We sell handling axes from a catalogue to machine builders and gantry makers, who add their own motor and controls. They keep asking for a short, heavy-duty linear module: a closed body with a driven table on top, delivered without motor, switches or cables.

1. Volume: 1,000 a year.
2. Travel: 205 mm from end stop to end stop, with limit switches acting inside it.
3. Load: 250 kg, carried level or lifted upright. Thrust is 2.8 kN at the table's face, and up to 12 kN presses on the table.
4. Drive: at least 200 mm/s from the customer's 1 kW servo (3.2 N m, 3,000 rpm). Our motor mounts have a 50 mm spigot and four M6 screws on 54 x 30 mm, for a 14 mm keyed shaft.
5. Life: at least 500 km at full thrust.
6. Size: 145 mm wide, our catalogue width. At most 95 mm high and 600 mm long, shaft included. At most 12.5 kg.
7. Fixing: our clamps grip side grooves 5.2 mm wide and 4 mm deep, centred 10 mm above the base. Tools bolt on with M6 nuts to DIN 508. Switches slide into a 3 mm side groove.
8. Surroundings: factory air with dust and small chips. No opening may lie bare at any table position.
9. Service: greasing from either long side, with the tool left on.
10. Overrun: with the drive switched off, a fully loaded table at full speed must stop softly, without hard parts meeting.
11. Cost: a mid-priced product. Load and life come first, but price is compared.

We have our own machining, sawing and assembly. Regular suppliers provide castings, forgings, sheet work, extrusions, plastics, rubber, springs, gears, bearings, heat treatment and coatings.

# The design

**What the loads ask for**

Lifting 250 kg takes 250 x 9.81 = 2.45 kN. That leaves 0.35 kN of the 2.8 kN thrust for friction and acceleration. The thrust acts at the table's face, so it also tips the table. The 12 kN must reach the base without bending a long bridge. The motor gives only 3.2 N m, which decides the drive.

**Turning 3.2 N m into 2.8 kN**

A toothed belt is the obvious rival. On a 40 mm pulley it needs 2,800 N x 20 mm = 56 N m, so the customer would need a gearbox of at least 18:1. A ball screw of 10 mm lead needs 2,800 x 10 / (2π x 0.9) = 5.0 N m, still too much. A 5 mm lead needs 2.5 N m and gives 250 mm/s at 3,000 rpm. I choose a 20 x 5 screw.

Its root is 17 mm and it spans about 440 mm between its bearings. It buckles at roughly π²EI/L² = 44 kN, so its diameter is set by life. With a dynamic rating of 14 kN, five times the thrust, it lasts 5³ = 125 million turns, or 625 km.

A double-row thrust bearing, 15 x 45 x 25, holds the screw at the drive end. A threaded ring clamps its outer ring and a slotted nut its inner ring. At the idle end a 6201 bearing has 0.5 mm of float each way. A screw 40 K warmer than the frame grows 12e-6 x 440 x 40 = 0.2 mm.

**Carrying the table above its rails**

Two size 20 ball rails lie 44 mm either side of the screw. Table pads stand directly above them, so with a centred load each runner takes 3 kN of the 12 kN straight down.

Thrust at the table's face acts 51 mm above the screw: 2,800 x 51 = 143 N m. One pair of runners would have to take that within its own 32 mm steel bodies. Two pairs, 100 mm apart, share it as 0.7 kN up or down on each runner. This costs 100 mm of frame, but the length allows it. The plate joins two short yokes cut from one extrusion. One yoke holds the ball nut, and the screw passes freely through the other.

The frame's length follows: 205 travel, 162 over both yokes and 24 for a buffer at each end make 415 mm.

**Closing two moving slots**

The pads pass through two 14 mm slots. Bellows above the frame fold to about a fifth of their stretched length, so each needs about 50 mm. From the plate's last position to the drive block's outer face there are 51.5 mm, and an overrun that stops softly takes more than the 1.5 mm to spare. The folds would be crushed or stand out over the motor mount, and chips would gather in them.

Instead, a 19 x 1 mm polyurethane band with steel cords closes each slot and travels with the carriage. Its edges run in grooves of the frame and of a fixed central cover. A 54 mm roller at each end turns it down into a return channel under the rail. Die-cast clamps hold the band ends flat on the yokes, because folding would kink the cords. Rubber fillers close the slots between the yokes, and scrapers with felts wipe the bands at the end blocks.

Two springs draw each idle-end axle outward with about 41 N, or 20 N in each run of band. The axle can follow 2.5 mm outward, and moves 3.5 mm inward for fitting.

**One extrusion for grooves, rails and returns**

The frame is 6063-T6, 145 x 64 mm. Its die forms the clamp and switch grooves, the band lips, the return channels and the screw ports. The rail grooves need better accuracy, so they are milled in one set-up. One fits its rail with 0.04 mm of play. The other has 1 mm, so that its rail can be set parallel.

Under each rail, 8 mm of metal spans a 22 mm channel. If only 32 mm of length carries a runner's 3 kN, the stress is (3,000 x 22 / 8) / (27 x 8² / 6) = 29 MPa, with a 5 mm screw hole taken off.

The cover, yokes and plate are extruded too. The plate is 20 mm thick, with four T-slots that leave 8 mm below them. With all 12 kN spread along its centre line, the slot's inner edge sees 6,000 x 31.25 / (190 x 8² / 6) = 93 MPa. The alloy yields at about 160 MPa. But the plate rests on four pads, each 36 mm long. If only those 72 mm a side took the bending, it would be 244 MPa.

**End blocks that hold everything else**

Each block carries a screw bearing, two rollers, two scrapers and a buffer. At 1,000 of each, with precise seats and threads to cut anyway, I mill them from 6061-T6 bar. They sit 0.5 mm back from the frame's base and sides, so that only the frame bears on the host. Four M6 screws and two pins fix each one.

The drive block has the 50 mm recess and the four M6 threads for the motor mount. The roller pockets leave only 1.5 mm of outer wall there and 2 mm in the idle block.

A plain cap of 88 x 60 mm on the idle block would leave the two outer tension-screw bores bare, and the cover's two spring bores by 0.75 mm. The cap is therefore 62 mm high, up to the block's top, and has two wings that make it 130 mm wide. The cover ends 0.5 mm short of this block. A strip of soft foam, 1 mm thick before it is squeezed, fills the gap.

**Small pieces at one to four thousand a year**

Rollers are moulded in acetal and scrapers in PA6. Their draft is useful: it crowns the rollers. Axles are cut from bright stainless bar. The threaded rings and the slotted nut are turned from free-cutting steel. Buffers are moulded in polyurethane. The rails, runners, ball screw, bearings, bands, foam strip, plugs for the galleries and grease holes, and nipples are bought.

**Stopping an overrun**

At 250 mm/s the load holds ½ x 250 x 0.25² = 7.8 J, and the screw about 2.5 J. The motor's rotor coasts on too. At 2 x 10⁻⁴ kg m², common for 1 kW, it adds ½ x 0.0002 x 314² = 9.9 J. Moving downward, gravity also adds work. A tube 40 / 26 x 25 mm of 95 Shore A, with a modulus near 45 MPa, has a stiffness of 45 x 726 / 25 = 1.3 kN/mm. It would be squeezed by about 7.7 mm, but the runners reach the rollers at 7.5 mm.

The buffers are therefore of 98 Shore A, with a modulus near 90 MPa and 2.6 kN/mm. Our catalogue will allow 4 x 10⁻⁴ kg m² for rotor, brake and coupling together, twice the common rotor. That makes 7.8 + 2.5 + 19.7 = 30 J. Moving downward, the squeeze is 5.8 mm, where ½ x 2.6 x 5.8² = 44 J matches 30 + 2.45 x 5.8 = 44 J. The push reaches 15 kN. With a polyurethane a quarter softer the squeeze would be 6.9 mm.

These sums let the table meet the buffer at 250 mm/s. Moving downward with the drive off, it speeds up until the motor brake grips. If that takes all the 10 mm from limit switch to buffer, gravity adds another 2.45 x 10 = 25 J. The squeeze is then 7.5 mm, where ½ x 2.6 x 7.5² = 73 J matches 30 + 2.45 x 17.5 = 73 J, and nothing is left to spare. For upright use our catalogue will therefore ask for the lower switch to be set further in, so that the brake has the table back at 250 mm/s or less before the buffer.

The drive block has only 4 mm of metal between its buffer and the bearing, and 3.5 mm where this wall overhangs the bearing's shoulder. Two thirds of the push, 10 kN, act on the overhang, 2.4 mm from the shoulder's edge. The stress is (10,000 x 2.4 / (2π x 18)) / (3.5² / 6) = 104 MPa, and 6061-T6 yields at about 240 MPa. Each of the block's four M6 screws takes under 4 kN.

**Grease through the side walls**

At mid-stroke, four nipples stand behind 10 mm holes, two on each side. Polyurethane plugs shut the holes against dust. Their heads lie in counterbores, so that nothing stands out, and a small screwdriver lifts them. They end with the 4 mm wall, because the nipples pass 0.9 mm behind it. Drilled galleries join both sides of each yoke, so one nipple feeds both its runners and, in the nut yoke, the ball nut. Jets of 1 mm divide the shot.

**Order of assembly and service**

1. Screw down the rails, the closely fitted one first, and cap their holes.
2. Fit the nut and runners to their yokes, and run both carriages on.
3. Fit the fillers and push the bands through their channels. Fit the drive block, leading the bands round its rollers, then the fixed bearing, its ring and the slotted nut.
4. Slide in the cover. Stick the foam strip to the idle block and fit the block in the same way, with its tension screws only started. Add the floating bearing and plug.
5. Clamp the slack bands. Fit the plate, tension the bands and close the idle cap. Plug the grease holes.

A band is changed by taking off the plate and the idle cap and slackening the idle rollers. The new band is drawn in behind the old one, which is to be tested. The host connects the motor and switch cables; the module has no cables or hoses.

**Check against the brief**

- Volume: met by processes that suit 1,000 a year.
- Travel: met, 205 mm; 185 mm remains with switches 10 mm inside each stop, and less in upright use, where the lower switch sits further in.
- Payload and thrust: met by calculation, 2.5 N m needed against 3.2. The drag of wipers, bands and preload must stay within the other 0.7 N m, and is to be measured. The screw does not hold itself, so upright use needs a motor brake.
- Table load: not shown yet. The plate's stress lies between 93 and 244 MPa for 12 kN centred and spread along it. The peak at the slots' 0.5 mm corners, under repeated load too, must be worked out before release. If it is too high, the 8 mm below the slots must grow, for which 10 mm of height is free. The same load on one spot is to be worked out and tested.
- Speed: met, 250 mm/s against 200.
- Motor mount: met, with a 50 mm recess, four M6 threads on 54 x 30 mm and a 14 mm keyed journal.
- Life: met for the screw at 625 km against 500. The runners, rated at 15 kN and loaded with up to 3.7 kN, reach (15 / 3.7)³ x 100 = 6,700 km, and the thrust bearing, rated at 17.9 kN, (17.9 / 2.8)³ x 5 = 1,300 km. Bands and felts are to be tested.
- Size: met, 145 wide, 85 high (95 allowed) and 533.5 mm long with the shaft (600 allowed).
- Mass: met, estimated at 11 kg of the 12.5 allowed.
- Clamps, nuts and switches: met by the frame's grooves, 5.2 x 4 mm at 10 mm height and 3 mm wide, and the plate's 8 mm T-slots.
- Dust and chips: met, with no opening bare. The slots are covered at every position, beside the pads only by the plate 1 mm above. Plugs shut the grease holes, the idle cap covers the bores behind it, and foam fills the gap at the cover's end. How well the bands seal is to be tested.
- Greasing: met from either side, but only at mid-stroke and with that side's plugs lifted out. How the shot divides is to be tested.
- Overrun: met by calculation only if the table meets the buffer at 250 mm/s or less, with 5.8 mm of the 7.5 mm used moving downward with the heaviest rotor allowed. This needs the lower switch set to suit the brake, because a load that is still speeding up could use up the 7.5 mm. How far in it must sit is to be worked out from the brake's delay before release; that condition and the rotor limit are still to be agreed. Level and downward stops are to be tested. A motor with that rotor, still pushing at full torque, would use up the 7.5 mm, so the buffer is no working stop.
- Cost: not costed. Suppliers' prices and our machining times must be added up and compared with rival modules before release.

**Still to do**

Try the buffers and the drive block with a full load moving downward and the drive cut at the lower switch. This holds up release, as do the plate's stress, the lower switch's setting, the rotor limit and the costing.

design.py (build123d, millimetres) builds the pieces and their assembly, and ends with product, the parts list, where each made piece names the folder of its shop programs. Its other words: bodies: what moves as one, the first standing still; joins: how the copies of a body hold; joints: a tree, each at 0 in the pose drawn; flexible: thin and springy; stops: copies that meet at the end of a range; couples: gears, screws, belts and cables; springs: their two ends; order: each copy with the way it comes from, and how far; show: about six seconds of the product at work; stands: false if it is held, hung or bolted down; mounted: what a wall, door or bench holds; part_of: the larger machine; in_place: wound, tied or threaded where it sits; carries: the load of its use; yearly: how many are made in a year; spec: the ratings, loads, sizes and flows of such a product; tools: tool points with their payload; unit: two parts of one bought reducer or screw. Part 1 of 2:

FILE: design.py
"""Compact linear module, size 145: two ball rails and a ball screw in one extruded frame, with two carriages under one plate.

In the frame, end blocks, yokes and plate X runs along the travel, Y across the frame and Z up from the base."""
from math import pi

from build123d import *


# Threads: pitch, tap drill, clearance hole, counterbore
PITCH = {3: 0.5, 4: 0.7, 5: 0.8, 6: 1}
TAP_DRILL = {3: 2.5, 4: 3.3, 5: 4.2, 6: 5}
CLEAR = {3: 3.4, 4: 4.5, 5: 5.5, 6: 6.6}
COUNTERBORE = {4: 8, 5: 9.5, 6: 11}
M3_SINK, M3_TAP = 6.72, 6.5
RING_PITCH = 1.5
LEAD_IN, REAM_STOCK, GLUE_PLAY = 0.5, 0.2, 0.1
DRAFT, MOULD_PLAY = 3, 0.15

# Frame
FRAME_L, FRAME_W, FRAME_H = 415, 145, 64
EDGE_R, DIE_R = 1.5, 0.5
RELIEF_W, RELIEF_DEPTH = 65, 0.8
GROOVE_Z, GROOVE_W, GROOVE_DEPTH = 10, 5.2, 4  # takes the host machine's clamps
SWITCH_Z, SWITCH_W, SWITCH_LIP = 60.5, 3, 2
ACCESS_D, ACCESS_PITCH, GREASE_Z = 10, 118, 48
ACCESS_SEAT_D, ACCESS_SEAT = 14, 1.5  # takes the head of a plug, with room for a blade beside it
ACCESS_PLUG_D, ACCESS_PLUG_H, ACCESS_PLUG_FIT = 13, 1.3, 0.1  # a plug ends with the wall, behind which the nipples pass
WALL, FLOOR_Z, LIP_Z, TROUGH_R = 4, 18, 53.5, 23
CHANNEL_W, CHANNEL_H, CHANNEL_Z = 22, 3.5, 3  # return channel of a band
FLOOR_VOID = [(6, 4, 1), (23, 4, 2), (23, 17, 2)]
SLOT_W, BAND_GROOVE_W, BAND_GROOVE_H, JAW_Z = 14, 21, 2, 57
ROLLER_GAP_W, ROLLER_GAP_L = 14, 20
CORNER_SCREWS = [(y, z) for y in (64, -64) for z in (8, 58)]
CORNER_TAP = 16
BLOCK_PINS, BLOCK_PIN_D = [(28, 11), (-28, 11)], 5
PIN_L, PIN_ROOM, PIN_FIT = 16, 9, 0.02  # pins are tight in the frame and the pads, and slip into the blocks and the plate
PIN_SLOT = 1  # one pin of each set stands in a round hole; the others have this much room across the travel

# Cover
COVER_GAP = 0.5  # the cover seats on the drive block and ends short of the idle block
COVER_L = FRAME_L - COVER_GAP
COVER_SPRING = {"wire": 1.2, "outer": 8.4, "active_coils": 5, "free_length": 17, "fitted_length": 12}  # two stretch the cover with 55 N each
SHOULDER_D, SHOULDER_L, SHOULDER_THREAD = 5, 30, 8  # the springs' screws seat on the cover and slide in the idle block
COVER_SPRING_X = SHOULDER_L - COVER_GAP - COVER_SPRING["fitted_length"]
COVER_PINS, COVER_PIN_D, COVER_PIN_L, COVER_PIN_PLAY = [(18.5, 60.5), (-18.5, 60.5)], 3, 10, 0.2
COVER_SCREWS, COVER_TAP = [(24, 58), (-24, 58)], 12
COVER_WALL, COVER_RIB_Z, COVER_RIB_W, COVER_VOID_W = 2, 54, 7, 14
COVER_SEAL_Z, COVER_SEAL_H = 61.3, 2.5  # a foam strip fills the cover's gap above the bands

# Ball rails and short narrow runners of size 20
RAIL_Y, RAIL_Z, RAIL_L, RAIL_W, RAIL_H = 44, 14.5, 370, 20, 20.5
RAIL_PLAY = {RAIL_Y: 0.04, -RAIL_Y: 1}  # the second groove leaves room to set its rail parallel to the first
RAIL_HOLE_PITCH, RAIL_HOLES, RAIL_SEAT = 60, 6, 12.5
RAIL_CAP_H, RAIL_CAP_WALL, RAIL_CAP_FIT = 2.4, 1, 0.05  # caps lie flush in the counterbores, under the runners' wipers
RAIL_SCREWS = [(k - (RAIL_HOLES - 1) / 2) * RAIL_HOLE_PITCH for k in range(RAIL_HOLES)]
RUNNER_W, RUNNER_H, RUNNER_L, RUNNER_SKIRT, RUNNER_HOLES, RETURN_CAP_L = 44, 30, 32, 4.5, 32, 12.5
RETURN_SCREWS, RETURN_GRIP, RUNNER_TAP = [(17.5, 14), (-17.5, 14)], 6, 8.5
PORT_X, PORT_D, PORT_Z, DUCT_W = 5, 1, 23.5, 1.2  # the top lube port of a return cap
BALL_RETURN_Y, BALL_RETURN_Z = 14.5, (9.5, 18.5)
SIDES = (RAIL_Y, -RAIL_Y)

# Carriages
TRAVEL, CARRIAGE_X, CARRIAGE_PITCH, AXIS_Z, PAD_Z = 205, -5, 100, 34, 65
YOKE_L, ARM_TOP, BOSS_R, YOKE_BORE, DATUM_H = 62, 52, 21.5, 22, 5
ARM_Z, ARM_Y, DATUM_Y = RAIL_Z + RUNNER_H, RAIL_Y + RUNNER_W / 2, RAIL_Y - RUNNER_W / 2
PAD_L, PAD_W, PAD_SCREW_X, PAD_TAP, DOWEL_D = 36, 12, 12.5, 11.5, 6
CORE_FLOOR_Z = 51.5  # tapped holes end flat, above the grease passages
LEDGE_SCREW_X, RUNNER_SEAT_Z = (PAD_L + YOKE_L) / 4, 48.2
RUNNER_SCREWS = [y + s * RUNNER_HOLES / 2 for y in SIDES for s in (1, -1)]

# Grease: a nipple on either side of a yoke feeds both its runners, and the ball nut too, through drilled galleries
GREASE_X = (ACCESS_PITCH - CARRIAGE_PITCH) / 2
NIPPLE_D, NIPPLE_FIT, NIPPLE_L = 4, 0.05, 4
GALLERY_D, GALLERY_Z = 5, 48.5
GALLERY_PLUG_D, GALLERY_PLUG_L, GALLERY_SEAT = 5.5, 4, 4.5  # a plug is driven into a reamed H7 seat at each mouth
CROSS_X, CROSS_Y = RUNNER_L / 2 + PORT_X, RAIL_Y + PAD_W / 2  # the cross gallery passes over the outer return caps' ports
LINK_Y = 39  # a short gallery on each side leads from the nipple to the cross gallery
INLET_L, LINK_L = ARM_Y - LINK_Y, YOKE_L / 2 - GREASE_X
ORING_BORE, ORING_CORD, ORING_SEAT_D, ORING_SEAT_H = 4, 1.5, 7, 1.2

# Ball screw 20 x 5 and its cylindrical nut
SCREW_D, SCREW_LEAD, BALL_D = 20, 5, 3
NECK_D, RUN_OUT_TURNS = 16.5, 2  # the track runs out at the idle end, over a neck under its root, so that the nut can be run on
OVERRUN = 2 * SCREW_LEAD  # the part of the travel between each limit switch and its buffer
NUT_D, NUT_L, NUT_X = 33, 45, -19
NUT_GROOVE_W, NUT_GROOVE_DEPTH = 4, 1.5  # carries the cross gallery round the nut
NUT_RING_D, NUT_RING_BORE, NUT_RING_L, NUT_RING_TAP, NUT_RING_CORE = 36, 24, 9, 14.5, 17
SPANNER_SLOT, SPANNER_HOLE_D, SPANNER_HOLE_L, SPANNER_WALL = 5, 3, 4, 1
KEY_W, KEY_L, KEY_SEAT, KEY_FIT = 5, 20, 3, 0.03
KEY_WINDOW_W, KEY_WINDOW_L = 5.05, 21
JOURNAL_D, JOURNAL_L = 14, 25

# Plate
PLATE_L, PLATE_H, PLATE_EDGE = 190, 20, 1
T_SLOTS = (58, 20, -20, -58)  # for DIN 508 nuts M6 x 8
T_NECK_W, T_NECK_H, T_HEAD_W, T_HEAD_H = 8, 5, 14.5, 7
PLATE_GRIP = 10
PAD_CENTRES = [(s * CARRIAGE_PITCH / 2, s * y) for s in (1, -1) for y in SIDES]
PLATE_DOWELS = PAD_CENTRES[:3]  # two square the plate on the nut yoke; the third spaces the free yoke and keys the plate one way round
PLATE_SCREWS = [(x + s * PAD_SCREW_X, y) for x, y in PAD_CENTRES for s in (1, -1)]
MAGNET_D, MAGNET_L, MAGNET_Y = 4, 3, -68  # in the underside, over the switch groove
CAM_SCREW_X, CAM_SCREW_Z = -75, 12  # an M4 hole in the edge takes the host's switch cam
PLATE_RIM = FRAME_W / 2 - T_SLOTS[0] - T_HEAD_W / 2

# End blocks: X runs outward from the frame's end
DRIVE_BLOCK_L, IDLE_BLOCK_L, BLOCK_R = 39, 42, 1.5
BLOCK_SETBACK = 0.5  # from the frame's base and sides, so that only the frame bears on the host
BLOCK_W, BLOCK_H, BLOCK_Z = FRAME_W - 2 * BLOCK_SETBACK, FRAME_H - BLOCK_SETBACK, (FRAME_H + BLOCK_SETBACK) / 2
NOTCH_W, NOTCH_H, NOTCH_DEPTH, NOTCH_R = 14, 15, 8, 5.5
COVER_GRIP, THROAT_D = 30, 26
POCKET_W, POCKET_R, POCKET_FILLET = 23, 29.5, 4
CAP_W, CAP_H, CAP_T, CAP_R, CAP_BORE = 88, 60, 2.5, 8, 50.8
IDLE_CAP_H, CAP_WING_W, CAP_WING_H = 62, 130, 24  # the idle cap reaches over the cover's spring bores, and its wings over the outer tension screws
CAP_SCREWS = [(y, z) for y in (37, -37) for z in (8, 56)]
RECESS_D = 50

# Drive end
FIXED_BORE, FIXED_D, FIXED_L, FIXED_X = 15, 45, 25, 5
FIXED_SHOULDER_D, FIXED_RELIEF = 36, 0.5
FIXED_END = FIXED_X + FIXED_L
BEARING_RING_D, BEARING_RING_L, UNDERCUT_D, UNDERCUT_W, UNDERCUT_X = 48, 7, 48.5, 3, FIXED_END - 2
MOUNT_FACE = DRIVE_BLOCK_L + CAP_T  # a boss of the block, as thick as the idle cap, seats the motor mount
MOUNT_RECESS = MOUNT_FACE - FIXED_END - BEARING_RING_L  # clear down to its floor, where the bearing ring ends
MOUNT_HOLES, MOUNT_TAP = [(y, AXIS_Z + z) for y in (27, -27) for z in (15, -15)], 14
LOCKNUT_D, LOCKNUT_L, LOCKNUT_PITCH, LOCKNUT_SCREW, LOCKNUT_SLOT_L, LOCKNUT_SLOT_DEPTH = 26, 18, 1, 14, 6, 3
JOURNAL_X = FIXED_END + LOCKNUT_L + 1

# Idle end
FLOAT_BORE, FLOAT_D, FLOAT_L, FLOAT_X, END_FLOAT, FLOAT_SHOULDER_D = 12, 32, 10, 18, 0.5, 27
FLOAT_FIT, CIRCLIP_BORE, CIRCLIP_T = 0.01, 11.5, 1
PLUG_X, PLUG_PLAY, PLUG_GROOVE_D, PLUG_GROOVE_W, PLUG_FLOOR = 33, 0.06, 47, 5, 4
PLUG_SCREW_X = 38
PLUG_FACE, PLUG_NOSE, PLUG_NOSE_D = IDLE_BLOCK_L + CAP_T, FLOAT_X + FLOAT_L + END_FLOAT, FLOAT_D - 1

# Buffers of polyurethane, 98 Shore A
BUFFER_D, BUFFER_SEAT, BUFFER_PLAY, BUFFER_TAPER = 40, 1, 0.2, 0.25
BUFFER_L = (FRAME_L - TRAVEL - CARRIAGE_PITCH - YOKE_L) / 2 + BUFFER_SEAT
BUFFER_SCREWS, LUG_W, LUG_T, LUG_SQUEEZE = [(23, 47), (-23, 47)], 9, 3, 0.3  # the seat centres a buffer, and two screws hold it by its lugs
GATE_PAD_W, GATE_PAD_Y = 5, BUFFER_D / 2 + 0.5  # a flat opposite the lugs, where the gate is cut off

# Sealing bands, their rollers, clamps and scrapers
BAND_W, BAND_T, FILLER_R = 19, 1, 1
ROLLER_D, ROLLER_W, ROLLER_X, ROLLER_Z, ROLLER_WALL, ROLLER_PLAY = 54, 12, 8, 32.5, 2.5, 0.25
BAND_Z = ROLLER_Z + ROLLER_D / 2
AXLE_D, AXLE_L, AXLE_FLATS, AXLE_SCREW_Y = 8, 37, 5, 15.2
AXLE_SLOT_W, AXLE_SLOT_L, AXLE_SLOT_R = 8.2, 39, 2.2
AXLE_SEAT, HUB_L = ROLLER_X + AXLE_FLATS / 2, POCKET_W - 2 * ROLLER_PLAY
TAKE_UP, TENSION_GRIP, SPRING_BORE = 2.5, 36, 5.8  # the idle end's rollers can follow a band that is 2 * TAKE_UP longer
SLACKEN = (FRAME_L - RAIL_L - ROLLER_D) / 2 + ROLLER_X  # their way inward, for fitting the bands
BAND_SPRING = {"wire": 0.8, "outer": 5.3, "active_coils": 11, "free_length": 21, "fitted_length": 16}  # two keep a band at 20 N
BAND_SPRING_X = TENSION_GRIP - BAND_SPRING["fitted_length"]
AXLE_SCREWS = [(y + s * AXLE_SCREW_Y, ROLLER_Z) for y in SIDES for s in (1, -1)]
PAD_THREADS = [(6, PAD_SCREW_X, PAD_Z, PAD_TAP), (3, LEDGE_SCREW_X, BAND_Z, M3_TAP)]  # size, x, top and depth
CLAMP_L, COLLAR_D, BAND_HOLE_D = 12.6, 5.3, 5.5
CLAMP_RIBS, CLAMP_RIB_R, CLAMP_RIB_L, BAND_SQUEEZE = (-5.2, -3.6, 3.6, 5.2), 0.6, 10.5, 0.2
BAND_GAP = CARRIAGE_PITCH + 2 * LEDGE_SCREW_X - CLAMP_L
BAND_L = round(2 * (FRAME_L + 2 * ROLLER_X) + pi * (ROLLER_D + BAND_T) - BAND_GAP)
SCRAPER_W, SCRAPER_L, SCRAPER_H, SCRAPER_Z = 13.4, 8, 3, 60.7
SCRAPER_BAR_W, SCRAPER_BAR_H, SCRAPER_BAR_T = 27.5, 2.5, 3
FELT_L, FELT_W, FELT_T, FELT_R, FELT_X, FELT_SQUEEZE = 4, 13, 2, 0.5, -2.8, 0.6

ON_BASE = (Align.CENTER, Align.CENTER, Align.MIN)
FROM_TOP = (Align.CENTER, Align.CENTER, Align.MAX)


def across(x):
    """The plane square to the travel at x; its own axes are Y and Z."""
    return Plane.YZ.offset(x)


def mouths(x, spots, way=1):
    """Hole mouths at (y, z) spots of an end face that looks along way * X."""
    return Locations(*[Plane((x, y, z), z_dir=(way, 0, 0)) for y, z in spots])


def along(x, y=0, z=AXIS_Z, way=1):
    """Lays a piece's Z along the travel."""
    return Plane((x, y, z), x_dir=(0, 1, 0), z_dir=(way, 0, 0)).location


def rounded(corners):
    """A polygon through (u, v, corner radius)."""
    with BuildSketch() as shape:
        with BuildLine():
            Polyline(*[corner[:2] for corner in corners], close=True)
        make_face()
        for u, v, radius in corners:
            if radius:
                fillet(shape.vertices().sort_by_distance((u, v, 0))[0], radius)
    return shape.sketch


def flipped(corners):
    return [(-u, v, radius) for u, v, radius in reversed(corners)]


def symmetric(half):
    return rounded(half + flipped(half))


def bore(d, depth, lead_in=0):
    """A flat-ended hole at each current location."""
    Cylinder(d / 2, depth, align=FROM_TOP, mode=Mode.SUBTRACT)
    if lead_in:
        Cone(d / 2, d / 2 + lead_in, lead_in, align=FROM_TOP, mode=Mode.SUBTRACT)


def drilled(d, depth, lead_in=0):
    """A blind hole that ends in the drill's point."""
    bore(d, depth, lead_in)
    with Locations((0, 0, -depth)):
        Cone(0, d / 2, 0.3 * d, align=FROM_TOP, mode=Mode.SUBTRACT)


def core_depth(size, depth):
    return depth + 3 * PITCH[size]


def tapped(size, depth):
    drilled(TAP_DRILL[size], core_depth(size, depth))
    bore(size, depth)


def reamed(d, fit, depth):
    drilled(d - REAM_STOCK, depth + 1)
    bore(d + fit, depth, LEAD_IN)


def pin_slot(d):
    """The room of a dowel that locates one way only: a short slot along X with a lead-in, sunk from z = 0."""
    with BuildPart() as slot:
        with BuildSketch():
            SlotCenterToCenter(PIN_SLOT, d + PIN_FIT)
        extrude(amount=-PIN_ROOM)
        for z, flare in ((-LEAD_IN, 0), (0, 2 * LEAD_IN)):
            with BuildSketch(Plane.XY.offset(z)):
                SlotCenterToCenter(PIN_SLOT, d + PIN_FIT + flare)
        loft(ruled=True)
    return slot.part


def countersunk_m3(depth):
    bore(CLEAR[3], depth, (M3_SINK - CLEAR[3]) / 2)


def band_groove(way):
    """The grooved edge of a slot, from the top down: the frame's lip (1) or the cover (-1)."""
    edge, root = RAIL_Y + way * SLOT_W / 2, RAIL_Y + way * BAND_GROOVE_W / 2
    low = BAND_Z + (BAND_T - BAND_GROOVE_H) / 2
    high = low + BAND_GROOVE_H
    return [(y, z, DIE_R) for y, z in ((edge, FRAME_H), (edge, high), (root, high), (root, low), (edge, low), (edge, JAW_Z))]


def frame_section(stock=0):
    """The frame's extrusion; stock is left in the rail grooves for milling."""
    side = FRAME_W / 2
    root, lip = side - GROOVE_DEPTH, side - SWITCH_LIP
    low, high = GROOVE_Z - GROOVE_W / 2, GROOVE_Z + GROOVE_W / 2
    sill, head = SWITCH_Z - SWITCH_W / 2, SWITCH_Z + SWITCH_W / 2
    base = [(RELIEF_W / 2 - RELIEF_DEPTH, RELIEF_DEPTH, DIE_R), (RELIEF_W / 2, 0, DIE_R), (side, 0, EDGE_R)]
    clamp_groove = [(side, low), (root, low), (root, high), (side, high)]
    switch_groove = [(side, sill), (lip, sill), (lip, sill - SWITCH_LIP), (root, sill - SWITCH_LIP), (root, head), (side, head), (side, FRAME_H)]
    inside = [(56, JAW_Z, 1), (59.5, LIP_Z, 2), (side - WALL, LIP_Z, DIE_R), (side - WALL, FLOOR_Z, 2)]
    with BuildSketch() as section:
        add(symmetric(base + [(y, z, DIE_R) for y, z in clamp_groove + switch_groove] + band_groove(1) + inside))
        with Locations((0, AXIS_Z)):
            Circle(TROUGH_R, mode=Mode.SUBTRACT)
        for y, play in RAIL_PLAY.items():
            with Locations((y, RAIL_Z + stock)):
                Rectangle(RAIL_W + play - 2 * stock, RAIL_H, align=(Align.CENTER, Align.MIN), mode=Mode.SUBTRACT)
            with Locations((y, CHANNEL_Z + CHANNEL_H / 2)):
                RectangleRounded(CHANNEL_W, CHANNEL_H, 1, mode=Mode.SUBTRACT)
        add([rounded(FLOOR_VOID), rounded(flipped(FLOOR_VOID))], mode=Mode.SUBTRACT)
        with Locations(*CORNER_SCREWS):
            Circle(TAP_DRILL[6] / 2, mode=Mode.SUBTRACT)
    return section.sketch


def make_frame():
    with BuildPart() as frame:
        extrude(Plane.YZ * frame_section(), FRAME_L / 2, both=True)
        with Locations(*[(x, y, RAIL_Z) for x in RAIL_SCREWS for y in SIDES]):
            bore(5, RAIL_Z - CHANNEL_Z - 1)
        with BuildSketch(Plane.XY.offset(RAIL_Z)):  # room for the rollers
            with GridLocations(FRAME_L, 2 * RAIL_Y, 2, 2):
                SlotOverall(2 * ROLLER_GAP_L, ROLLER_GAP_W)
        extrude(amount=CHANNEL_Z + 1 - RAIL_Z, mode=Mode.SUBTRACT)
        for way in (1, -1):
            with Locations(*[Plane((s * ACCESS_PITCH / 2, way * FRAME_W / 2, GREASE_Z), z_dir=(0, way, 0)) for s in (1, -1)]):
                bore(ACCESS_D, WALL + 1)
                bore(ACCESS_SEAT_D, ACCESS_SEAT)
            with mouths(way * FRAME_L / 2, CORNER_SCREWS, way):
                bore(6, CORNER_TAP)
            with mouths(way * FRAME_L / 2, BLOCK_PINS, way):
                drilled(BLOCK_PIN_D - PIN_FIT, PIN_L / 2, LEAD_IN)
    return frame.part


def cover_section():
    rib = COVER_SCREWS[0][0]
    slope = JAW_Z - COVER_RIB_Z
    under = [(rib - COVER_RIB_W / 2 - slope, JAW_Z, 1), (rib - COVER_RIB_W / 2, COVER_RIB_Z, 1), (rib + COVER_RIB_W / 2, COVER_RIB_Z, 1), (rib + COVER_RIB_W / 2 + slope, JAW_Z, 1)]
    with BuildSketch() as section:
        add(symmetric(under + band_groove(-1)[::-1]))
        with Locations((0, (JAW_Z + FRAME_H) / 2)), GridLocations(COVER_VOID_W + COVER_WALL, 0, 2, 1):
            RectangleRounded(COVER_VOID_W, FRAME_H - JAW_Z - 2 * COVER_WALL, 1, mode=Mode.SUBTRACT)
        with Locations(*COVER_SCREWS):
            Circle(TAP_DRILL[4] / 2, mode=Mode.SUBTRACT)
    return section.sketch


def make_cover():
    with BuildPart() as cover:
        extrude(Plane.YZ * cover_section(), COVER_L / 2, both=True)
        for way in (1, -1):
            with mouths(way * COVER_L / 2, COVER_SCREWS, way):
                bore(4, COVER_TAP)
            with mouths(way * COVER_L / 2, COVER_PINS, way):
                drilled(COVER_PIN_D - PIN_FIT, COVER_PIN_L / 2, 0.3)
    return cover.part


def end_block(length, take_up=0):
    """What both end blocks share: corner notches, roller pockets, the buffer's seat and fixing holes."""
    with BuildPart() as block:
        with BuildSketch(Plane.YZ):
            with Locations((0, BLOCK_Z)):
                RectangleRounded(BLOCK_W, BLOCK_H, BLOCK_R)
        extrude(amount=length)
        with BuildSketch(across(length)):
            with Locations((0, FRAME_H / 2)), GridLocations(FRAME_W, FRAME_H, 2, 2):
                RectangleRounded(2 * NOTCH_W, 2 * NOTCH_H, NOTCH_R)
        extrude(amount=-NOTCH_DEPTH, mode=Mode.SUBTRACT)
        for y in SIDES:
            with BuildPart(mode=Mode.SUBTRACT) as pocket:  # leads the band round its roller
                with BuildSketch(Plane.XZ.offset(-y)):
                    with Locations((0, ROLLER_Z)):
                        SlotCenterToCenter(2 * (ROLLER_X + take_up), 2 * POCKET_R)
                extrude(amount=POCKET_W / 2, both=True)
                fillet(pocket.faces().filter_by(Axis.Y).edges(), POCKET_FILLET)
            with BuildSketch(Plane.YZ):
                with Locations((y, ROLLER_Z)):
                    RectangleRounded(AXLE_SLOT_L, AXLE_SLOT_W, AXLE_SLOT_R)
            extrude(amount=AXLE_SEAT + take_up, mode=Mode.SUBTRACT)
            with BuildSketch(Plane.YZ):
                with Locations((y, SCRAPER_Z + SCRAPER_BAR_H / 2)):
                    SlotCenterToCenter(SCRAPER_BAR_W, SCRAPER_BAR_H)
            extrude(amount=SCRAPER_BAR_T, mode=Mode.SUBTRACT)
        with mouths(0, [(0, AXIS_Z)], -1):
            bore(THROAT_D, length)
            bore(BUFFER_D + BUFFER_PLAY, BUFFER_SEAT, LEAD_IN)
        with mouths(0, BUFFER_SCREWS, -1):
            tapped(3, M3_TAP)
        with mouths(length, CORNER_SCREWS):
            bore(CLEAR[6], length)
        with mouths(0, COVER_PINS, -1):
            drilled(COVER_PIN_D + COVER_PIN_PLAY, COVER_PIN_L / 2 + 1, LEAD_IN)
        with mouths(0, BLOCK_PINS[:1], -1):
            reamed(BLOCK_PIN_D, PIN_FIT, PIN_ROOM)
        with Locations(along(0, *BLOCK_PINS[1], way=-1)):
            add(pin_slot(BLOCK_PIN_D), mode=Mode.SUBTRACT)
    return block.part


def make_drive_block():
    with BuildPart() as block:
        add(end_block(DRIVE_BLOCK_L))
        with BuildSketch(across(DRIVE_BLOCK_L)):
            with Locations((0, AXIS_Z)):
                RectangleRounded(CAP_W, CAP_H, CAP_R)
        extrude(amount=CAP_T)
        with mouths(MOUNT_FACE, [(0, AXIS_Z)]):
            bore(RECESS_D, MOUNT_RECESS, LEAD_IN)  # H7, centres the motor mount
            bore(BEARING_RING_D, MOUNT_FACE - FIXED_END)
            bore(FIXED_SHOULDER_D, MOUNT_FACE - FIXED_X + FIXED_RELIEF)
        with mouths(UNDERCUT_X + UNDERCUT_W, [(0, AXIS_Z)]):
            bore(UNDERCUT_D, UNDERCUT_W)
        with mouths(UNDERCUT_X, [(0, AXIS_Z)]):
            bore(FIXED_D, UNDERCUT_X - FIXED_X, LEAD_IN)
        with mouths(MOUNT_FACE, MOUNT_HOLES):
            tapped(6, MOUNT_TAP)
        with mouths(MOUNT_FACE, COVER_SCREWS):
            bore(CLEAR[4], MOUNT_FACE)
            bore(COUNTERBORE[4], MOUNT_FACE - COVER_GRIP)
        with mouths(AXLE_SEAT, AXLE_SCREWS, -1):
            tapped(3, M3_TAP)
    return block.part


def make_idle_block():
    with BuildPart() as block:
        add(end_block(IDLE_BLOCK_L, TAKE_UP))
        with mouths(IDLE_BLOCK_L, [(0, AXIS_Z)]):
            bore(RECESS_D, IDLE_BLOCK_L - PLUG_X, LEAD_IN)
        with mouths(PLUG_X, [(0, AXIS_Z)]):
            bore(FLOAT_D, PLUG_X - FLOAT_X + END_FLOAT, LEAD_IN)
        with mouths(IDLE_BLOCK_L, COVER_SCREWS):
            bore(CLEAR[SHOULDER_D], IDLE_BLOCK_L)
            bore(COUNTERBORE[SHOULDER_D], IDLE_BLOCK_L - COVER_SPRING_X)
        with mouths(IDLE_BLOCK_L, AXLE_SCREWS):  # tension screws and their springs
            bore(CLEAR[3], IDLE_BLOCK_L)
            bore(SPRING_BORE, IDLE_BLOCK_L - BAND_SPRING_X)
        with mouths(IDLE_BLOCK_L, CAP_SCREWS):
            tapped(3, M3_TAP)
        with Locations(Plane((PLUG_SCREW_X, 0, BLOCK_SETBACK), z_dir=(0, 0, -1))):
            bore(4, AXIS_Z, LEAD_IN)
    return block.part


def make_idle_cap():
    with BuildPart() as cap:
        with BuildSketch(Plane.YZ):
            with Locations((0, FRAME_H - IDLE_CAP_H / 2)):
                RectangleRounded(CAP_W, IDLE_CAP_H, CAP_R)
            with Locations((0, ROLLER_Z)):
                RectangleRounded(CAP_WING_W, CAP_WING_H, CAP_R)
            with Locations((0, AXIS_Z)):
                Circle(CAP_BORE / 2, mode=Mode.SUBTRACT)
        extrude(amount=CAP_T)
        with mouths(CAP_T, CAP_SCREWS):
            countersunk_m3(CAP_T)
    return cap.part


def make_end_plug():
    """Shuts the floating bearing's bore, flush with the cap. Z is the block's X."""
    with BuildPart() as plug:
        with Locations((0, 0, PLUG_X)):
            Cylinder((RECESS_D - PLUG_PLAY) / 2, PLUG_FACE - PLUG_X, align=ON_BASE)
        chamfer(plug.edges().filter_by(GeomType.CIRCLE), LEAD_IN)
        with Locations((0, 0, PLUG_NOSE)):
            Cylinder(PLUG_NOSE_D / 2, PLUG_X - PLUG_NOSE, align=ON_BASE)
            Cylinder(FLOAT_SHOULDER_D / 2, PLUG_FACE - PLUG_FLOOR - PLUG_NOSE, align=ON_BASE, mode=Mode.SUBTRACT)
        with BuildSketch(Plane.XY.offset(PLUG_SCREW_X)):
            Circle(RECESS_D / 2)
            Circle(PLUG_GROOVE_D / 2, mode=Mode.SUBTRACT)
        extrude(amount=PLUG_GROOVE_W / 2, both=True, mode=Mode.SUBTRACT)
    return plug.part


def yoke_section(stock=0):
    """The carriage extrusion; stock is left on the pads, the runner seats and their datum shoulders."""
    inner, outer = RAIL_Y - PAD_W / 2, RAIL_Y + PAD_W / 2
    shoulder = ARM_Z - DATUM_H
    half = [(BOSS_R, AXIS_Z, 0), (BOSS_R, shoulder + BOSS_R - DATUM_Y, 0), (DATUM_Y + stock, shoulder + stock, 0), (DATUM_Y + stock, ARM_Z - stock, 0),
            (ARM_Y, ARM_Z - stock, 0), (ARM_Y, ARM_TOP, DIE_R), (outer, ARM_TOP, 1), (outer, PAD_Z + stock, 0), (inner, PAD_Z + stock, 0), (inner, ARM_TOP, 1)]
    with BuildSketch() as section:
        add(symmetric(half))
        with Locations((0, AXIS_Z)):
            Circle(BOSS_R)
            Circle(YOKE_BORE / 2, mode=Mode.SUBTRACT)
    return section.sketch


def make_free_yoke():
    """Bridges two runners and carries their pads through the slots. +X points to the nearer end block."""
    with BuildPart() as yoke:
        extrude(Plane.YZ * yoke_section(), YOKE_L / 2, both=True)
        with Locations((0, 0, BAND_Z)), GridLocations(YOKE_L, 0, 2, 1):  # ledges for the bands and the fillers
            Box(YOKE_L - PAD_L, FRAME_W, PAD_Z - ARM_TOP, align=ON_BASE, mode=Mode.SUBTRACT)
        with Locations(*[(0, y, ARM_TOP) for y in RUNNER_SCREWS]):
            bore(CLEAR[5], ARM_TOP - ARM_Z)
            bore(COUNTERBORE[5], ARM_TOP - RUNNER_SEAT_Z)
        for size, x, top, depth in PAD_THREADS:
            with Locations((0, 0, top)), GridLocations(2 * x, 2 * RAIL_Y, 2, 2):
                bore(TAP_DRILL[size], top - CORE_FLOOR_Z)
                bore(size, depth)
        with Locations(*[(0, y, PAD_Z) for y in SIDES]):
            reamed(DOWEL_D, -PIN_FIT, PIN_L / 2)
        with Locations((YOKE_L / 2, 0, ARM_Z)), GridLocations(0, 2 * ARM_Y, 1, 2):  # reliefs, from which the cross gallery is drilled
            Box(YOKE_L - RUNNER_L, 2 * (ARM_Y - CROSS_Y), PAD_Z - ARM_Z, align=ON_BASE, mode=Mode.SUBTRACT)
        with Locations(*[Plane((CROSS_X, s * CROSS_Y, GALLERY_Z), x_dir=(1, 0, 0), z_dir=(0, s, 0)) for s in (1, -1)]):
            bore(GALLERY_D, CROSS_Y)
            bore(GALLERY_PLUG_D, GALLERY_SEAT, 0.3)
        with mouths(YOKE_L / 2, [(s * LINK_Y, GALLERY_Z) for s in (1, -1)]):
            drilled(GALLERY_D, LINK_L)
            bore(GALLERY_PLUG_D, GALLERY_SEAT, 0.3)
        with Locations(*[Plane((GREASE_X, s * ARM_Y, GREASE_Z), z_dir=(0, s, 0)) for s in (1, -1)]):
            drilled(NIPPLE_D - REAM_STOCK, INLET_L)
            bore(NIPPLE_D, NIPPLE_L + 1, 0.3)
        with Locations(*[(CROSS_X, y, GALLERY_Z) for y in SIDES]):  # equal jets share a shot between the two runners' ports
            bore(PORT_D, GALLERY_Z - ARM_Z)
    return yoke.part


def make_nut_yoke():
    with BuildPart() as yoke:
        add(make_free_yoke())
        with mouths(-YOKE_L / 2, [(0, AXIS_Z)], -1):
            bore(NUT_D, YOKE_L / 2 + NUT_X + NUT_L)
            bore(NUT_RING_D - RING_PITCH, NUT_RING_CORE)
            bore(NUT_RING_D, NUT_RING_TAP, LEAD_IN)
        with BuildSketch(Plane.XY.offset(AXIS_Z)):  # the key goes in through this window
            SlotOverall(KEY_WINDOW_L, KEY_WINDOW_W)
        extrude(amount=BOSS_R, mode=Mode.SUBTRACT)
    return yoke.part


def plate_section(stock=0):
    neck, head, top = T_NECK_W / 2, T_HEAD_W / 2, PLATE_H - T_NECK_H
    slot = symmetric([(head, top - T_HEAD_H, DIE_R), (head, top, DIE_R), (neck, top, DIE_R), (neck, PLATE_H + 1, 0)])
    with BuildSketch() as section:
        with Locations((0, PLATE_H / 2)):
            Rectangle(FRAME_W, PLATE_H + 2 * stock)
        chamfer(section.vertices(), PLATE_EDGE + stock)
        with Locations(*[(y, 0) for y in T_SLOTS]):
            add(slot, mode=Mode.SUBTRACT)
    return section.sketch


def make_plate():
    with BuildPart() as plate:
        extrude(Plane.YZ * plate_section(), PLATE_L / 2, both=True)
        with Locations(*[(x, y, PLATE_H) for x, y in PLATE_SCREWS]):
            bore(CLEAR[6], PLATE_H)
            bore(COUNTERBORE[6], PLATE_H - PLATE_GRIP)
        hole, *slots = [Plane((x, y, 0), x_dir=(0, 1, 0), z_dir=(0, 0, -1)) for x, y in PLATE_DOWELS]
        with Locations(hole):
            reamed(DOWEL_D, PIN_FIT, PIN_ROOM)
        with Locations(*slots):
            add(pin_slot(DOWEL_D), mode=Mode.SUBTRACT)
        with Locations(Plane((CAM_SCREW_X, -FRAME_W / 2, CAM_SCREW_Z), z_dir=(0, -1, 0))):
            bore(4, PLATE_RIM + 1)
        with Locations(Plane((0, MAGNET_Y, 0), z_dir=(0, 0, -1))):
            bore(MAGNET_D + GLUE_PLAY, MAGNET_L)
    return plate.part


def spanner_circle(inside):
    return inside / 2 + SPANNER_WALL + SPANNER_HOLE_D / 2


def threaded_ring(d, inside, length):
    """Bears with its face at z = 0; four holes in its back take a pin socket."""
    with BuildPart() as ring:
        Cylinder(d / 2, length, align=ON_BASE)
        chamfer(ring.edges().filter_by(GeomType.CIRCLE).sort_by(Axis.Z)[0], 1)
        Hole(inside / 2)
        with Locations((0, 0, length)), PolarLocations(spanner_circle(inside), 4):
            drilled(SPANNER_HOLE_D, SPANNER_HOLE_L)
    return ring.part


def make_nut_ring():
    return threaded_ring(NUT_RING_D, NUT_RING_BORE, NUT_RING_L)


def make_bearing_ring():
    return threaded_ring(BEARING_RING_D, FIXED_SHOULDER_D, BEARING_RING_L)


def make_slotted_nut():
    with BuildPart() as nut:
        Cylinder(LOCKNUT_D / 2, LOCKNUT_L, align=ON_BASE)
        chamfer(nut.edges().filter_by(GeomType.CIRCLE).sort_by(Axis.Z)[0], LEAD_IN)
        Hole(FIXED_BORE / 2)
        with BuildSketch(Plane.XY.offset(LOCKNUT_L)):
            with PolarLocations(LOCKNUT_D / 2, 4, start_angle=45):
                SlotOverall(2 * LOCKNUT_SLOT_DEPTH, SPANNER_SLOT)
        extrude(amount=-LOCKNUT_SLOT_L, mode=Mode.SUBTRACT)
        with Locations(*[Plane((0, s * LOCKNUT_D / 2, LOCKNUT_SCREW), z_dir=(0, s, 0)) for s in (1, -1)]):
            bore(4, LOCKNUT_D / 2)
    return nut.part


def make_roller():
    """A webbed wheel; the draft from its middle crowns the rim."""
    rim, hole, web = ROLLER_D / 2, (AXLE_D + ROLLER_PLAY) / 2, ROLLER_WALL / 2
    hub, taper = HUB_L / 2, 0.25
    with BuildPart() as roller:
        with BuildSketch(Plane.XZ):
            Polygon((hole, 0), (rim, 0), (rim - taper / 2, ROLLER_W / 2), (rim - ROLLER_WALL + taper, ROLLER_W / 2), (rim - ROLLER_WALL, web),
                    (hole + ROLLER_WALL, web), (hole + ROLLER_WALL - taper, hub), (hole + taper / 2, hub), align=None)
            fillet(vertices().filter_by_position(Axis.Y, web, web), ROLLER_WALL / 2)
            mirror(about=Plane.XZ)
        revolve(axis=Axis.Z)
    return roller.part


def flatted_axle(hole):
    with BuildPart() as axle:
        Cylinder(AXLE_D / 2, AXLE_L)
        chamfer(axle.edges().filter_by(GeomType.CIRCLE), LEAD_IN)
        with BuildSketch(Plane.XZ):
            with GridLocations(AXLE_D, AXLE_L, 2, 2):
                Rectangle(AXLE_D - AXLE_FLATS, AXLE_L - HUB_L)
        extrude(amount=AXLE_D, both=True, mode=Mode.SUBTRACT)
        with mouths(AXLE_D / 2, [(0, AXLE_SCREW_Y), (0, -AXLE_SCREW_Y)]):
            bore(hole, AXLE_D)
    return axle.part


def make_axle():
    return flatted_axle(CLEAR[3])


def make_tension_axle():
    """Tapped M3 for the two sprung screws that draw it along its seat."""
    return flatted_axle(3)


def coil_spring(sizes):
    with BuildPart() as spring:
        Cylinder(sizes["outer"] / 2, sizes["fitted_length"], align=ON_BASE)
        Hole(sizes["outer"] / 2 - sizes["wire"])
    return spring.part


def make_band_spring():
    return coil_spring(BAND_SPRING)


def make_cover_spring():
    return coil_spring(COVER_SPRING)


def make_band_clamp():
    """Holds a band's end flat on the yoke's ledge. The collar stands in the band's hole and seats on the ledge, which sets the ribs' bite."""
    top = FRAME_H - BAND_Z
    with BuildPart() as clamp:
        with BuildSketch(Plane.XY.offset(top)):
            RectangleRounded(CLAMP_L, PAD_W, 0.8)
        extrude(amount=BAND_T - top, taper=DRAFT)
        Cylinder(COLLAR_D / 2, BAND_T, align=ON_BASE)
        with BuildSketch(Plane.XZ):
            with Locations(*[(x, BAND_T - BAND_SQUEEZE + CLAMP_RIB_R) for x in CLAMP_RIBS]):
                Circle(CLAMP_RIB_R)
        extrude(amount=CLAMP_RIB_L / 2, both=True)
        with Locations((0, 0, top)):
            countersunk_m3(top)
    return clamp.part


def make_slot_filler():
    with BuildPart() as filler:
        with BuildSketch():
            RectangleRounded(CARRIAGE_PITCH - PAD_L, BAND_W, FILLER_R)
            with GridLocations(CARRIAGE_PITCH - 2 * LEDGE_SCREW_X, 0, 2, 1):
                Circle(CLEAR[3] / 2, mode=Mode.SUBTRACT)
        extrude(amount=BAND_T)
    return filler.part


def make_scraper():
    """The sloped nose lies in the slot; the bar behind it is shut in between the end block and the frame."""
    with BuildPart() as scraper:
        with BuildSketch(Plane.XZ):
            Polygon((0, 0), (0, SCRAPER_H), (-SCRAPER_L / 2, SCRAPER_H), (-SCRAPER_L, 0.8), (-SCRAPER_L, 0), align=None)
            with Locations((FELT_X, BAND_Z + BAND_T - FELT_SQUEEZE - SCRAPER_Z)):
                Rectangle(FELT_L + 0.2, FELT_T, align=(Align.CENTER, Align.MIN), mode=Mode.SUBTRACT)
        extrude(amount=SCRAPER_W / 2, both=True)
        Box(SCRAPER_BAR_T - MOULD_PLAY, SCRAPER_BAR_W, SCRAPER_BAR_H - MOULD_PLAY, align=(Align.MIN, Align.CENTER, Align.MIN))
    return scraper.part


def make_felt():
    with BuildPart() as felt:
        with BuildSketch():
            RectangleRounded(FELT_L, FELT_W, FELT_R)
        extrude(amount=FELT_T)
    return felt.part


def make_buffer():
    """Takes the 30 J of the rated load, the screw and the heaviest rotor, moving downward at full speed, in 6 mm, with 15 kN. It can give 7.5 mm before anything hard meets."""
    inside, outside = THROAT_D / 2, BUFFER_D / 2
    wall = [(inside, 0, 0), (outside, 0, 0), (outside - BUFFER_TAPER, BUFFER_L, 0.8), (inside + BUFFER_TAPER, BUFFER_L, 0.8)]
    with BuildPart() as buffer:
        revolve(Plane.XZ * rounded(wall), Axis.Z)
        with BuildSketch(Plane.XY.offset(BUFFER_SEAT)):
            for y, z in BUFFER_SCREWS:
                eye = Vector(y, AXIS_Z - z)
                SlotCenterPoint(eye - eye.normalized() * LUG_W / 2, eye, LUG_W)
                with Locations(eye):
                    Circle(CLEAR[3] / 2, mode=Mode.SUBTRACT)
            Rectangle(GATE_PAD_W, GATE_PAD_Y, align=(Align.CENTER, Align.MIN))
            Circle((inside + outside) / 2, mode=Mode.SUBTRACT)
        extrude(amount=LUG_T)
    return buffer.part


# Bought units

def make_rail():
    side = RAIL_W / 2
    half = [(side, 0, 0.5), (side, 5, 0), (6.5, 8.5, 1), (6.5, 11, 1), (side, 14.5, 0), (side, 17, 0), (6.5, RAIL_H, 0)]
    with BuildPart() as rail:
        extrude(Plane.YZ * symmetric(half), RAIL_L / 2, both=True)
        chamfer(rail.faces().filter_by(Axis.X).edges(), 0.4)
        with Locations(*[(x, 0, RAIL_H) for x in RAIL_SCREWS]):
            bore(6, RAIL_H)
            bore(COUNTERBORE[5], RAIL_H - RAIL_SEAT)
    return rail.part


def make_rail_cap():
    with BuildPart() as cap:
        Cylinder((COUNTERBORE[5] + RAIL_CAP_FIT) / 2, RAIL_CAP_H, align=FROM_TOP)
        chamfer(cap.edges().filter_by(GeomType.CIRCLE).sort_by(Axis.Z)[0], 0.3)
        with Locations((0, 0, -RAIL_CAP_WALL)):
            bore(COUNTERBORE[5] - 2 * RAIL_CAP_WALL, RAIL_CAP_H)
    return cap.part


def runner_section(inset):
    side = RAIL_W / 2 + 0.6
    throat = [(side, 0, 0), (side, 6, 0), (7.5, 9, 0), (7.5, 11.95, 0), (side, 15.05, 0), (side, 16.45, 0), (6, 21.05, 0)]
    with BuildSketch() as section:
        with Locations((0, RUNNER_SKIRT)):
            RectangleRounded(RUNNER_W - 2 * inset, RUNNER_H - RUNNER_SKIRT - inset, 0.8, align=(Align.CENTER, Align.MIN))
        add(symmetric(throat), mode=Mode.SUBTRACT)
    return section.sketch


def make_runner():
    with BuildPart() as runner:
        extrude(Plane.YZ * runner_section(0), RUNNER_L / 2, both=True)
        with mouths(RUNNER_L / 2, [(s * BALL_RETURN_Y, z) for s in (1, -1) for z in BALL_RETURN_Z]):
            bore(4, RUNNER_L)
        for way in (1, -1):
            with mouths(way * RUNNER_L / 2, RETURN_SCREWS, way):
                bore(3, M3_TAP)
        with Locations((0, 0, RUNNER_H)), GridLocations(0, RUNNER_HOLES, 1, 2):
            bore(5, RUNNER_TAP)
    return runner.part


def make_return_cap():
    with BuildPart() as cap:
        extrude(Plane.YZ * runner_section(0.5), RETURN_CAP_L - 2, dir=(1, 0, 0))
        extrude(Plane.YZ * runner_section(1), RETURN_CAP_L, dir=(1, 0, 0))  # wiper
        with mouths(RETURN_CAP_L, RETURN_SCREWS):
            bore(CLEAR[3], RETURN_CAP_L)
            bore(5.8, RETURN_CAP_L - RETURN_GRIP)
        with Locations((PORT_X, 0, RUNNER_H)):  # the yoke feeds the outer cap's port and blanks the inner one's
            bore(ORING_SEAT_D, ORING_SEAT_H)
            bore(PORT_D, RUNNER_H - PORT_Z)
        with mouths(0, [(0, PORT_Z)], -1):
            bore(DUCT_W, PORT_X + PORT_D)
        with BuildSketch(Plane.YZ):  # ducts to the four rows of balls
            with Locations((0, PORT_Z)):
                Rectangle(2 * BALL_RETURN_Y + DUCT_W, DUCT_W + 0.5)
                with GridLocations(2 * BALL_RETURN_Y, 0, 2, 1):
                    Rectangle(DUCT_W, PORT_Z - BALL_RETURN_Z[0], align=(Align.CENTER, Align.MAX))
        extrude(amount=DUCT_W, mode=Mode.SUBTRACT)
    return cap.part


def make_ball_screw():
    """Rolled shaft with machined ends, along Z from the frame's middle; the drive journal is at +Z."""
    end = FRAME_L / 2
    seat, turns = -end - FLOAT_X - FLOAT_L, FRAME_L // SCREW_LEAD - 2
    steps = [(FLOAT_BORE + FLOAT_FIT, seat - 3.5, seat + FLOAT_L), (NECK_D, seat + FLOAT_L, -end), (SCREW_D, -end, end + FIXED_X),
             (FIXED_BORE, end + FIXED_X, end + JOURNAL_X), (JOURNAL_D, end + JOURNAL_X, end + JOURNAL_X + JOURNAL_L)]
    with BuildPart() as groove:
        with BuildLine():
            Helix(SCREW_LEAD, SCREW_LEAD, SCREW_D / 2)
        with BuildSketch(Plane.XZ):
            with Locations((SCREW_D / 2 + 0.3, 0)):
                Circle(0.6 * BALL_D)
        sweep(is_frenet=True)
    with BuildPart() as screw:
        for d, start, stop in steps:
            with Locations((0, 0, start)):
                Cylinder(d / 2, stop - start, align=ON_BASE, rotation=(0, 0, 90))
        tips = screw.faces().filter_by(Axis.Z).sort_by(Axis.Z)
        chamfer(tips[0].edges() + tips[-1].edges(), LEAD_IN)
        with BuildSketch(Plane.XY.offset(seat)):  # DIN 471 groove
            Circle(FLOAT_BORE)
            Circle(CIRCLIP_BORE / 2, mode=Mode.SUBTRACT)
        extrude(amount=-CIRCLIP_T - 0.1, mode=Mode.SUBTRACT)
        with BuildSketch(across(JOURNAL_D / 2)):  # DIN 6885 keyseat, P9
            with Locations((0, end + JOURNAL_X + JOURNAL_L / 2)):
                SlotOverall(KEY_L, KEY_W - KEY_FIT, rotation=90)
        extrude(amount=-KEY_SEAT, mode=Mode.SUBTRACT)
        with Locations(*[(0, 0, (k - turns / 2) * SCREW_LEAD) for k in range(-RUN_OUT_TURNS, turns)]):
            add(groove.part, mode=Mode.SUBTRACT)
    return screw.part


def make_ball_nut():
    with BuildPart() as nut:
        Cylinder(NUT_D / 2 - 0.01, NUT_L, align=ON_BASE)
        chamfer(nut.edges().filter_by(GeomType.CIRCLE), LEAD_IN)
        Hole(SCREW_D / 2 + 0.05)
        with BuildSketch(Plane.ZX.offset(NUT_D / 2)):
            with Locations((-NUT_X, 0)):
                SlotOverall(KEY_L, KEY_W - KEY_FIT)
        extrude(amount=-KEY_SEAT, mode=Mode.SUBTRACT)
        with BuildSketch(Plane.XY.offset(CROSS_X - NUT_X)):  # grease groove, and the jet that leads from it to the balls
            Circle(NUT_D)
            Circle(NUT_D / 2 - NUT_GROOVE_DEPTH, mode=Mode.SUBTRACT)
        extrude(amount=NUT_GROOVE_W / 2, both=True, mode=Mode.SUBTRACT)
        with Locations(Plane((0, NUT_D / 2, CROSS_X - NUT_X), z_dir=(0, 1, 0))):
            bore(PORT_D, NUT_D / 2)
        for turn, z in ((0, 12), (180, 21), (270, 30)):  # backs of the ball return inserts
            with BuildSketch(Plane.YZ.rotated((0, 0, turn)).offset(NUT_D / 2)):
                with Locations((0, z)):
                    SlotOverall(14, 7, rotation=30)
            extrude(amount=-2, mode=Mode.SUBTRACT)
        with Locations((0, 0, 0), (0, 0, NUT_L)):  # wipers
            Cylinder(SCREW_D / 2 + 3, 2, mode=Mode.SUBTRACT)
    return nut.part


def make_key():
    with BuildPart() as key:
        with BuildSketch():
            SlotOverall(KEY_L, KEY_W)
        extrude(amount=KEY_W)
        chamfer(key.faces().filter_by(Axis.Z).edges(), 0.3)
    return key.part


def bearing_race(inside, outside, width, seal=0):
    with BuildPart() as race:
        Cylinder(outside / 2, width, align=ON_BASE)
        Hole(inside / 2)
        chamfer(race.edges().filter_by(GeomType.CIRCLE), 0.3)
        if seal:
            with Locations((0, 0, 0), (0, 0, width)):
                Cylinder(seal / 2, 1, mode=Mode.SUBTRACT)
    return race.part


def make_fixed_bearing_inner():
    return bearing_race(FIXED_BORE, 27, FIXED_L)


def make_fixed_bearing_outer():
    return bearing_race(27.2, FIXED_D, FIXED_L, seal=FIXED_SHOULDER_D)


def make_floating_bearing_inner():
    return bearing_race(FLOAT_BORE, 18.4, FLOAT_L)


def make_floating_bearing_outer():
    return bearing_race(19, FLOAT_D, FLOAT_L, seal=FLOAT_SHOULDER_D)


def make_circlip():
    with BuildPart() as clip:
        with BuildSketch():
            with Locations((-0.4, 0)):
                Circle(7.4)
            with Locations((7.2, 0)), GridLocations(0, 4.4, 1, 2):
                Circle(1.8)
                Circle(0.85, mode=Mode.SUBTRACT)
            Circle(CIRCLIP_BORE / 2, mode=Mode.SUBTRACT)
            Rectangle(FLOAT_BORE, 1, align=(Align.MIN, Align.CENTER), mode=Mode.SUBTRACT)
        extrude(amount=CIRCLIP_T)
    return clip.part


def make_sealing_band():
    """Runs round both rollers. Its ends lie flat and at full width on the yokes' ledges."""
    with BuildPart() as band:
        with BuildSketch(Plane.XZ):
            with Locations((0, ROLLER_Z)):
                SlotCenterToCenter(FRAME_L + 2 * ROLLER_X, ROLLER_D + 2 * BAND_T)
                SlotCenterToCenter(FRAME_L + 2 * ROLLER_X, ROLLER_D, mode=Mode.SUBTRACT)
            with Locations((CARRIAGE_X, BAND_Z)):
                Rectangle(BAND_GAP, 4 * BAND_T, mode=Mode.SUBTRACT)
        extrude(amount=BAND_W / 2, both=True)
        with Locations((CARRIAGE_X, 0, FRAME_H)), GridLocations(CARRIAGE_PITCH + 2 * LEDGE_SCREW_X, 0, 2, 1):
            bore(BAND_HOLE_D, FRAME_H - BAND_Z)
    return band.part


def ribbed_shank(d, length):
    """Driven into a hole of diameter d, whose mouth lies at z = 0."""
    with BuildPart() as shank:
        Cylinder((d + NIPPLE_FIT) / 2, length, align=FROM_TOP)
        chamfer(shank.edges().sort_by(Axis.Z)[0], 0.3)
        with BuildSketch(*[Plane.XY.offset(-z) for z in (0, 1.2, 2.4)]):  # grooves leave three ribs that bite into the seat
            Circle(d)
            Circle(d / 2 - 0.2, mode=Mode.SUBTRACT)
        extrude(amount=-0.5, mode=Mode.SUBTRACT)
    return shank.part


def make_grease_nipple():
    with BuildPart() as nipple:
        add(ribbed_shank(NIPPLE_D, NIPPLE_L))
        Cylinder(NIPPLE_D / 2 + 1, 1.6, align=ON_BASE)
        with Locations((0, 0, 1.6)):
            bore(1.5, NIPPLE_L + 1.6, 1.3)  # a sprung ball shuts it
    return nipple.part


def make_gallery_plug():
    return ribbed_shank(GALLERY_PLUG_D, GALLERY_PLUG_L)


def make_access_plug():
    """Shuts a grease hole in the frame's side. Its head seats at z = 0."""
    with BuildPart() as plug:
        Cylinder((ACCESS_D + ACCESS_PLUG_FIT) / 2, WALL - ACCESS_SEAT, align=FROM_TOP)
        chamfer(plug.edges().filter_by(GeomType.CIRCLE).sort_by(Axis.Z)[0], 0.3)
        Cylinder(ACCESS_PLUG_D / 2, ACCESS_PLUG_H, align=ON_BASE)
    return plug.part


def make_cover_seal():
    """Foam, drawn as squeezed between the cover and the idle block. Its notches clear the cover's pins."""
    with BuildPart() as seal:
        with BuildSketch(Plane.YZ):
            with Locations((0, COVER_SEAL_Z)):
                Rectangle(2 * RAIL_Y - SLOT_W, COVER_SEAL_H, align=(Align.CENTER, Align.MIN))
            with Locations(*COVER_PINS):
                Circle(COVER_PIN_D / 2 + COVER_PIN_PLAY, mode=Mode.SUBTRACT)
        extrude(amount=-COVER_GAP)
    return seal.part

def make_o_ring():
    with BuildPart() as ring:
        Torus((ORING_BORE + ORING_CORD) / 2, ORING_CORD / 2)
    return ring.part


def make_pin(d, length, edge=LEAD_IN):
    with BuildPart() as pin:
        Cylinder(d / 2, length, align=ON_BASE)
        chamfer(pin.edges().filter_by(GeomType.CIRCLE), edge)
    return pin.part


def socket_screw(d, length, head, key):
    """head: (radius, z) from the shank up to the top face."""
    top, tip = head[-1][1], 0.1 * d
    with BuildPart() as screw:
        with BuildSketch(Plane.XZ):
            Polygon((0, -length), (d / 2 - tip, -length), (d / 2, tip - length), *head, (0, top), align=None)
        revolve(axis=Axis.Z)
        with BuildSketch(Plane.XY.offset(top)):
            RegularPolygon(key / 2, 6, major_radius=False)
        extrude(amount=-0.6 * key, mode=Mode.SUBTRACT)
    return screw.part


def make_cap_screw(d, length, low=False):
    r, key = {3: (2.75, 2.5), 4: (3.5, 3), 5: (4.25, 4), 6: (5, 5)}[d]
    high, key = (0.7 * d, key - 1) if low else (d, key)
    return socket_screw(d, length, [(d / 2, 0), (r, 0), (r, 0.9 * high), (0.9 * r, high)], key)


def make_shoulder_screw():
    r = SHOULDER_D / 2
    return socket_screw(4, SHOULDER_L + SHOULDER_THREAD, [(2, -SHOULDER_L), (r, -SHOULDER_L), (r, 0), (4.5, 0), (4.5, 3.6), (4.1, 4)], 2.5)


def make_countersunk_screw(length):
    return socket_screw(3, length, [(1.5, 1.5 - M3_SINK / 2), (M3_SINK / 2, 0)], 2)


def make_button_screw(length):
    return socket_screw(3, length, [(1.5, 0), (2.85, 0), (2.85, 0.25), (2.6, 0.7), (2, 1.3), (1.3, 1.65)], 2)


def make_set_screw(length):
    return socket_screw(4, length, [(2, 0)], 2)


# Places. The base faces -y; corners 1 and 2 are at the drive end, and corners 1 and 4 share the lower band.
MODULE = Location((0, 0, FRAME_W / 2), (-90, 0, 0))
COVER = MODULE * Pos(COVER_GAP / 2, 0, 0)
TABLE = MODULE * Pos(CARRIAGE_X, 0, 0)
ENDS = DRIVE_END, IDLE_END = [MODULE * Rot(0, 0, turn) * Pos(FRAME_L / 2, 0, 0) for turn in (0, 180)]
YOKES = NUT_YOKE, FREE_YOKE = [TABLE * Rot(0, 0, turn) * Pos(CARRIAGE_PITCH / 2, 0, 0) for turn in (0, 180)]
CORNERS = [end * Pos(0, y, 0) for end in ENDS for y in SIDES]
PADS = [yoke * Pos(0, y, 0) for yoke in YOKES for y in SIDES]
RUNNER_ENDS = [pad * Rot(0, 0, turn) * Pos(RUNNER_L / 2, 0, RAIL_Z) for pad in PADS for turn in (0, 180)]
ROLLERS = [corner * Location((ROLLER_X, 0, ROLLER_Z), (90, 0, 0)) for corner in CORNERS]
BLOCKS = list(zip(ENDS, (DRIVE_BLOCK_L, IDLE_BLOCK_L)))
ACCESS_HOLES = [MODULE * Location((way * ACCESS_PITCH / 2, s * (FRAME_W / 2 - ACCESS_SEAT), GREASE_Z), (-90 * s, 0, 0)) for s in (1, -1) for way in (1, -1)]
GALLERY_MOUTHS = [*[Location((CROSS_X, s * CROSS_Y, GALLERY_Z), (-90 * s, 0, 0)) for s in (1, -1)], *[along(YOKE_L / 2, s * LINK_Y, GALLERY_Z) for s in (1, -1)]]


if __name__ == "__main__":
    rail, runner, return_cap, band, filler = make_rail(), make_runner(), make_return_cap(), make_sealing_band(), make_slot_filler()
    roller, axle, scraper, felt, buffer = make_roller(), make_axle(), make_scraper(), make_felt(), make_buffer()
    clamp, tension_axle, band_spring, cover_spring = make_band_clamp(), make_tension_axle(), make_band_spring(), make_cover_spring()
    nipple, gallery_plug, rail_cap, o_ring, key = make_grease_nipple(), make_gallery_plug(), make_rail_cap(), make_o_ring(), make_key()
    access_plug = make_access_plug()
    block_pin, dowel, cover_pin = make_pin(BLOCK_PIN_D, PIN_L), make_pin(DOWEL_D, PIN_L), make_pin(COVER_PIN_D, COVER_PIN_L, 0.3)
    m6x45, m6x20, m5x20, m4x40, m3x35, m3x10 = [make_cap_screw(*size) for size in ((6, 45), (6, 20), (5, 20), (4, 40), (3, 35), (3, 10))]
    low_m5x10, button_m3x6, button_m3x8, set_m4x5 = make_cap_screw(5, 10, low=True), make_button_screw(6), make_button_screw(8), make_set_screw(5)
    sunk_m3x8, sunk_m3x10, shoulder_screw = make_countersunk_screw(8), make_countersunk_screw(10), make_shoulder_screw()
    assembly = Compound(children=[
        MODULE * make_frame(),  # Frame-1
        *[place * access_plug for place in ACCESS_HOLES],  # Access plug
        COVER * make_cover(),  # Cover-1
        *[COVER * along(way * (COVER_L - COVER_PIN_L) / 2, *spot, way) * cover_pin for way in (1, -1) for spot in COVER_PINS],  # Cover pin
        *[MODULE * Pos(0, y, 0) * band for y in SIDES],  # Sealing band
        *[MODULE * Pos(0, y, RAIL_Z) * rail for y in SIDES],  # Rail
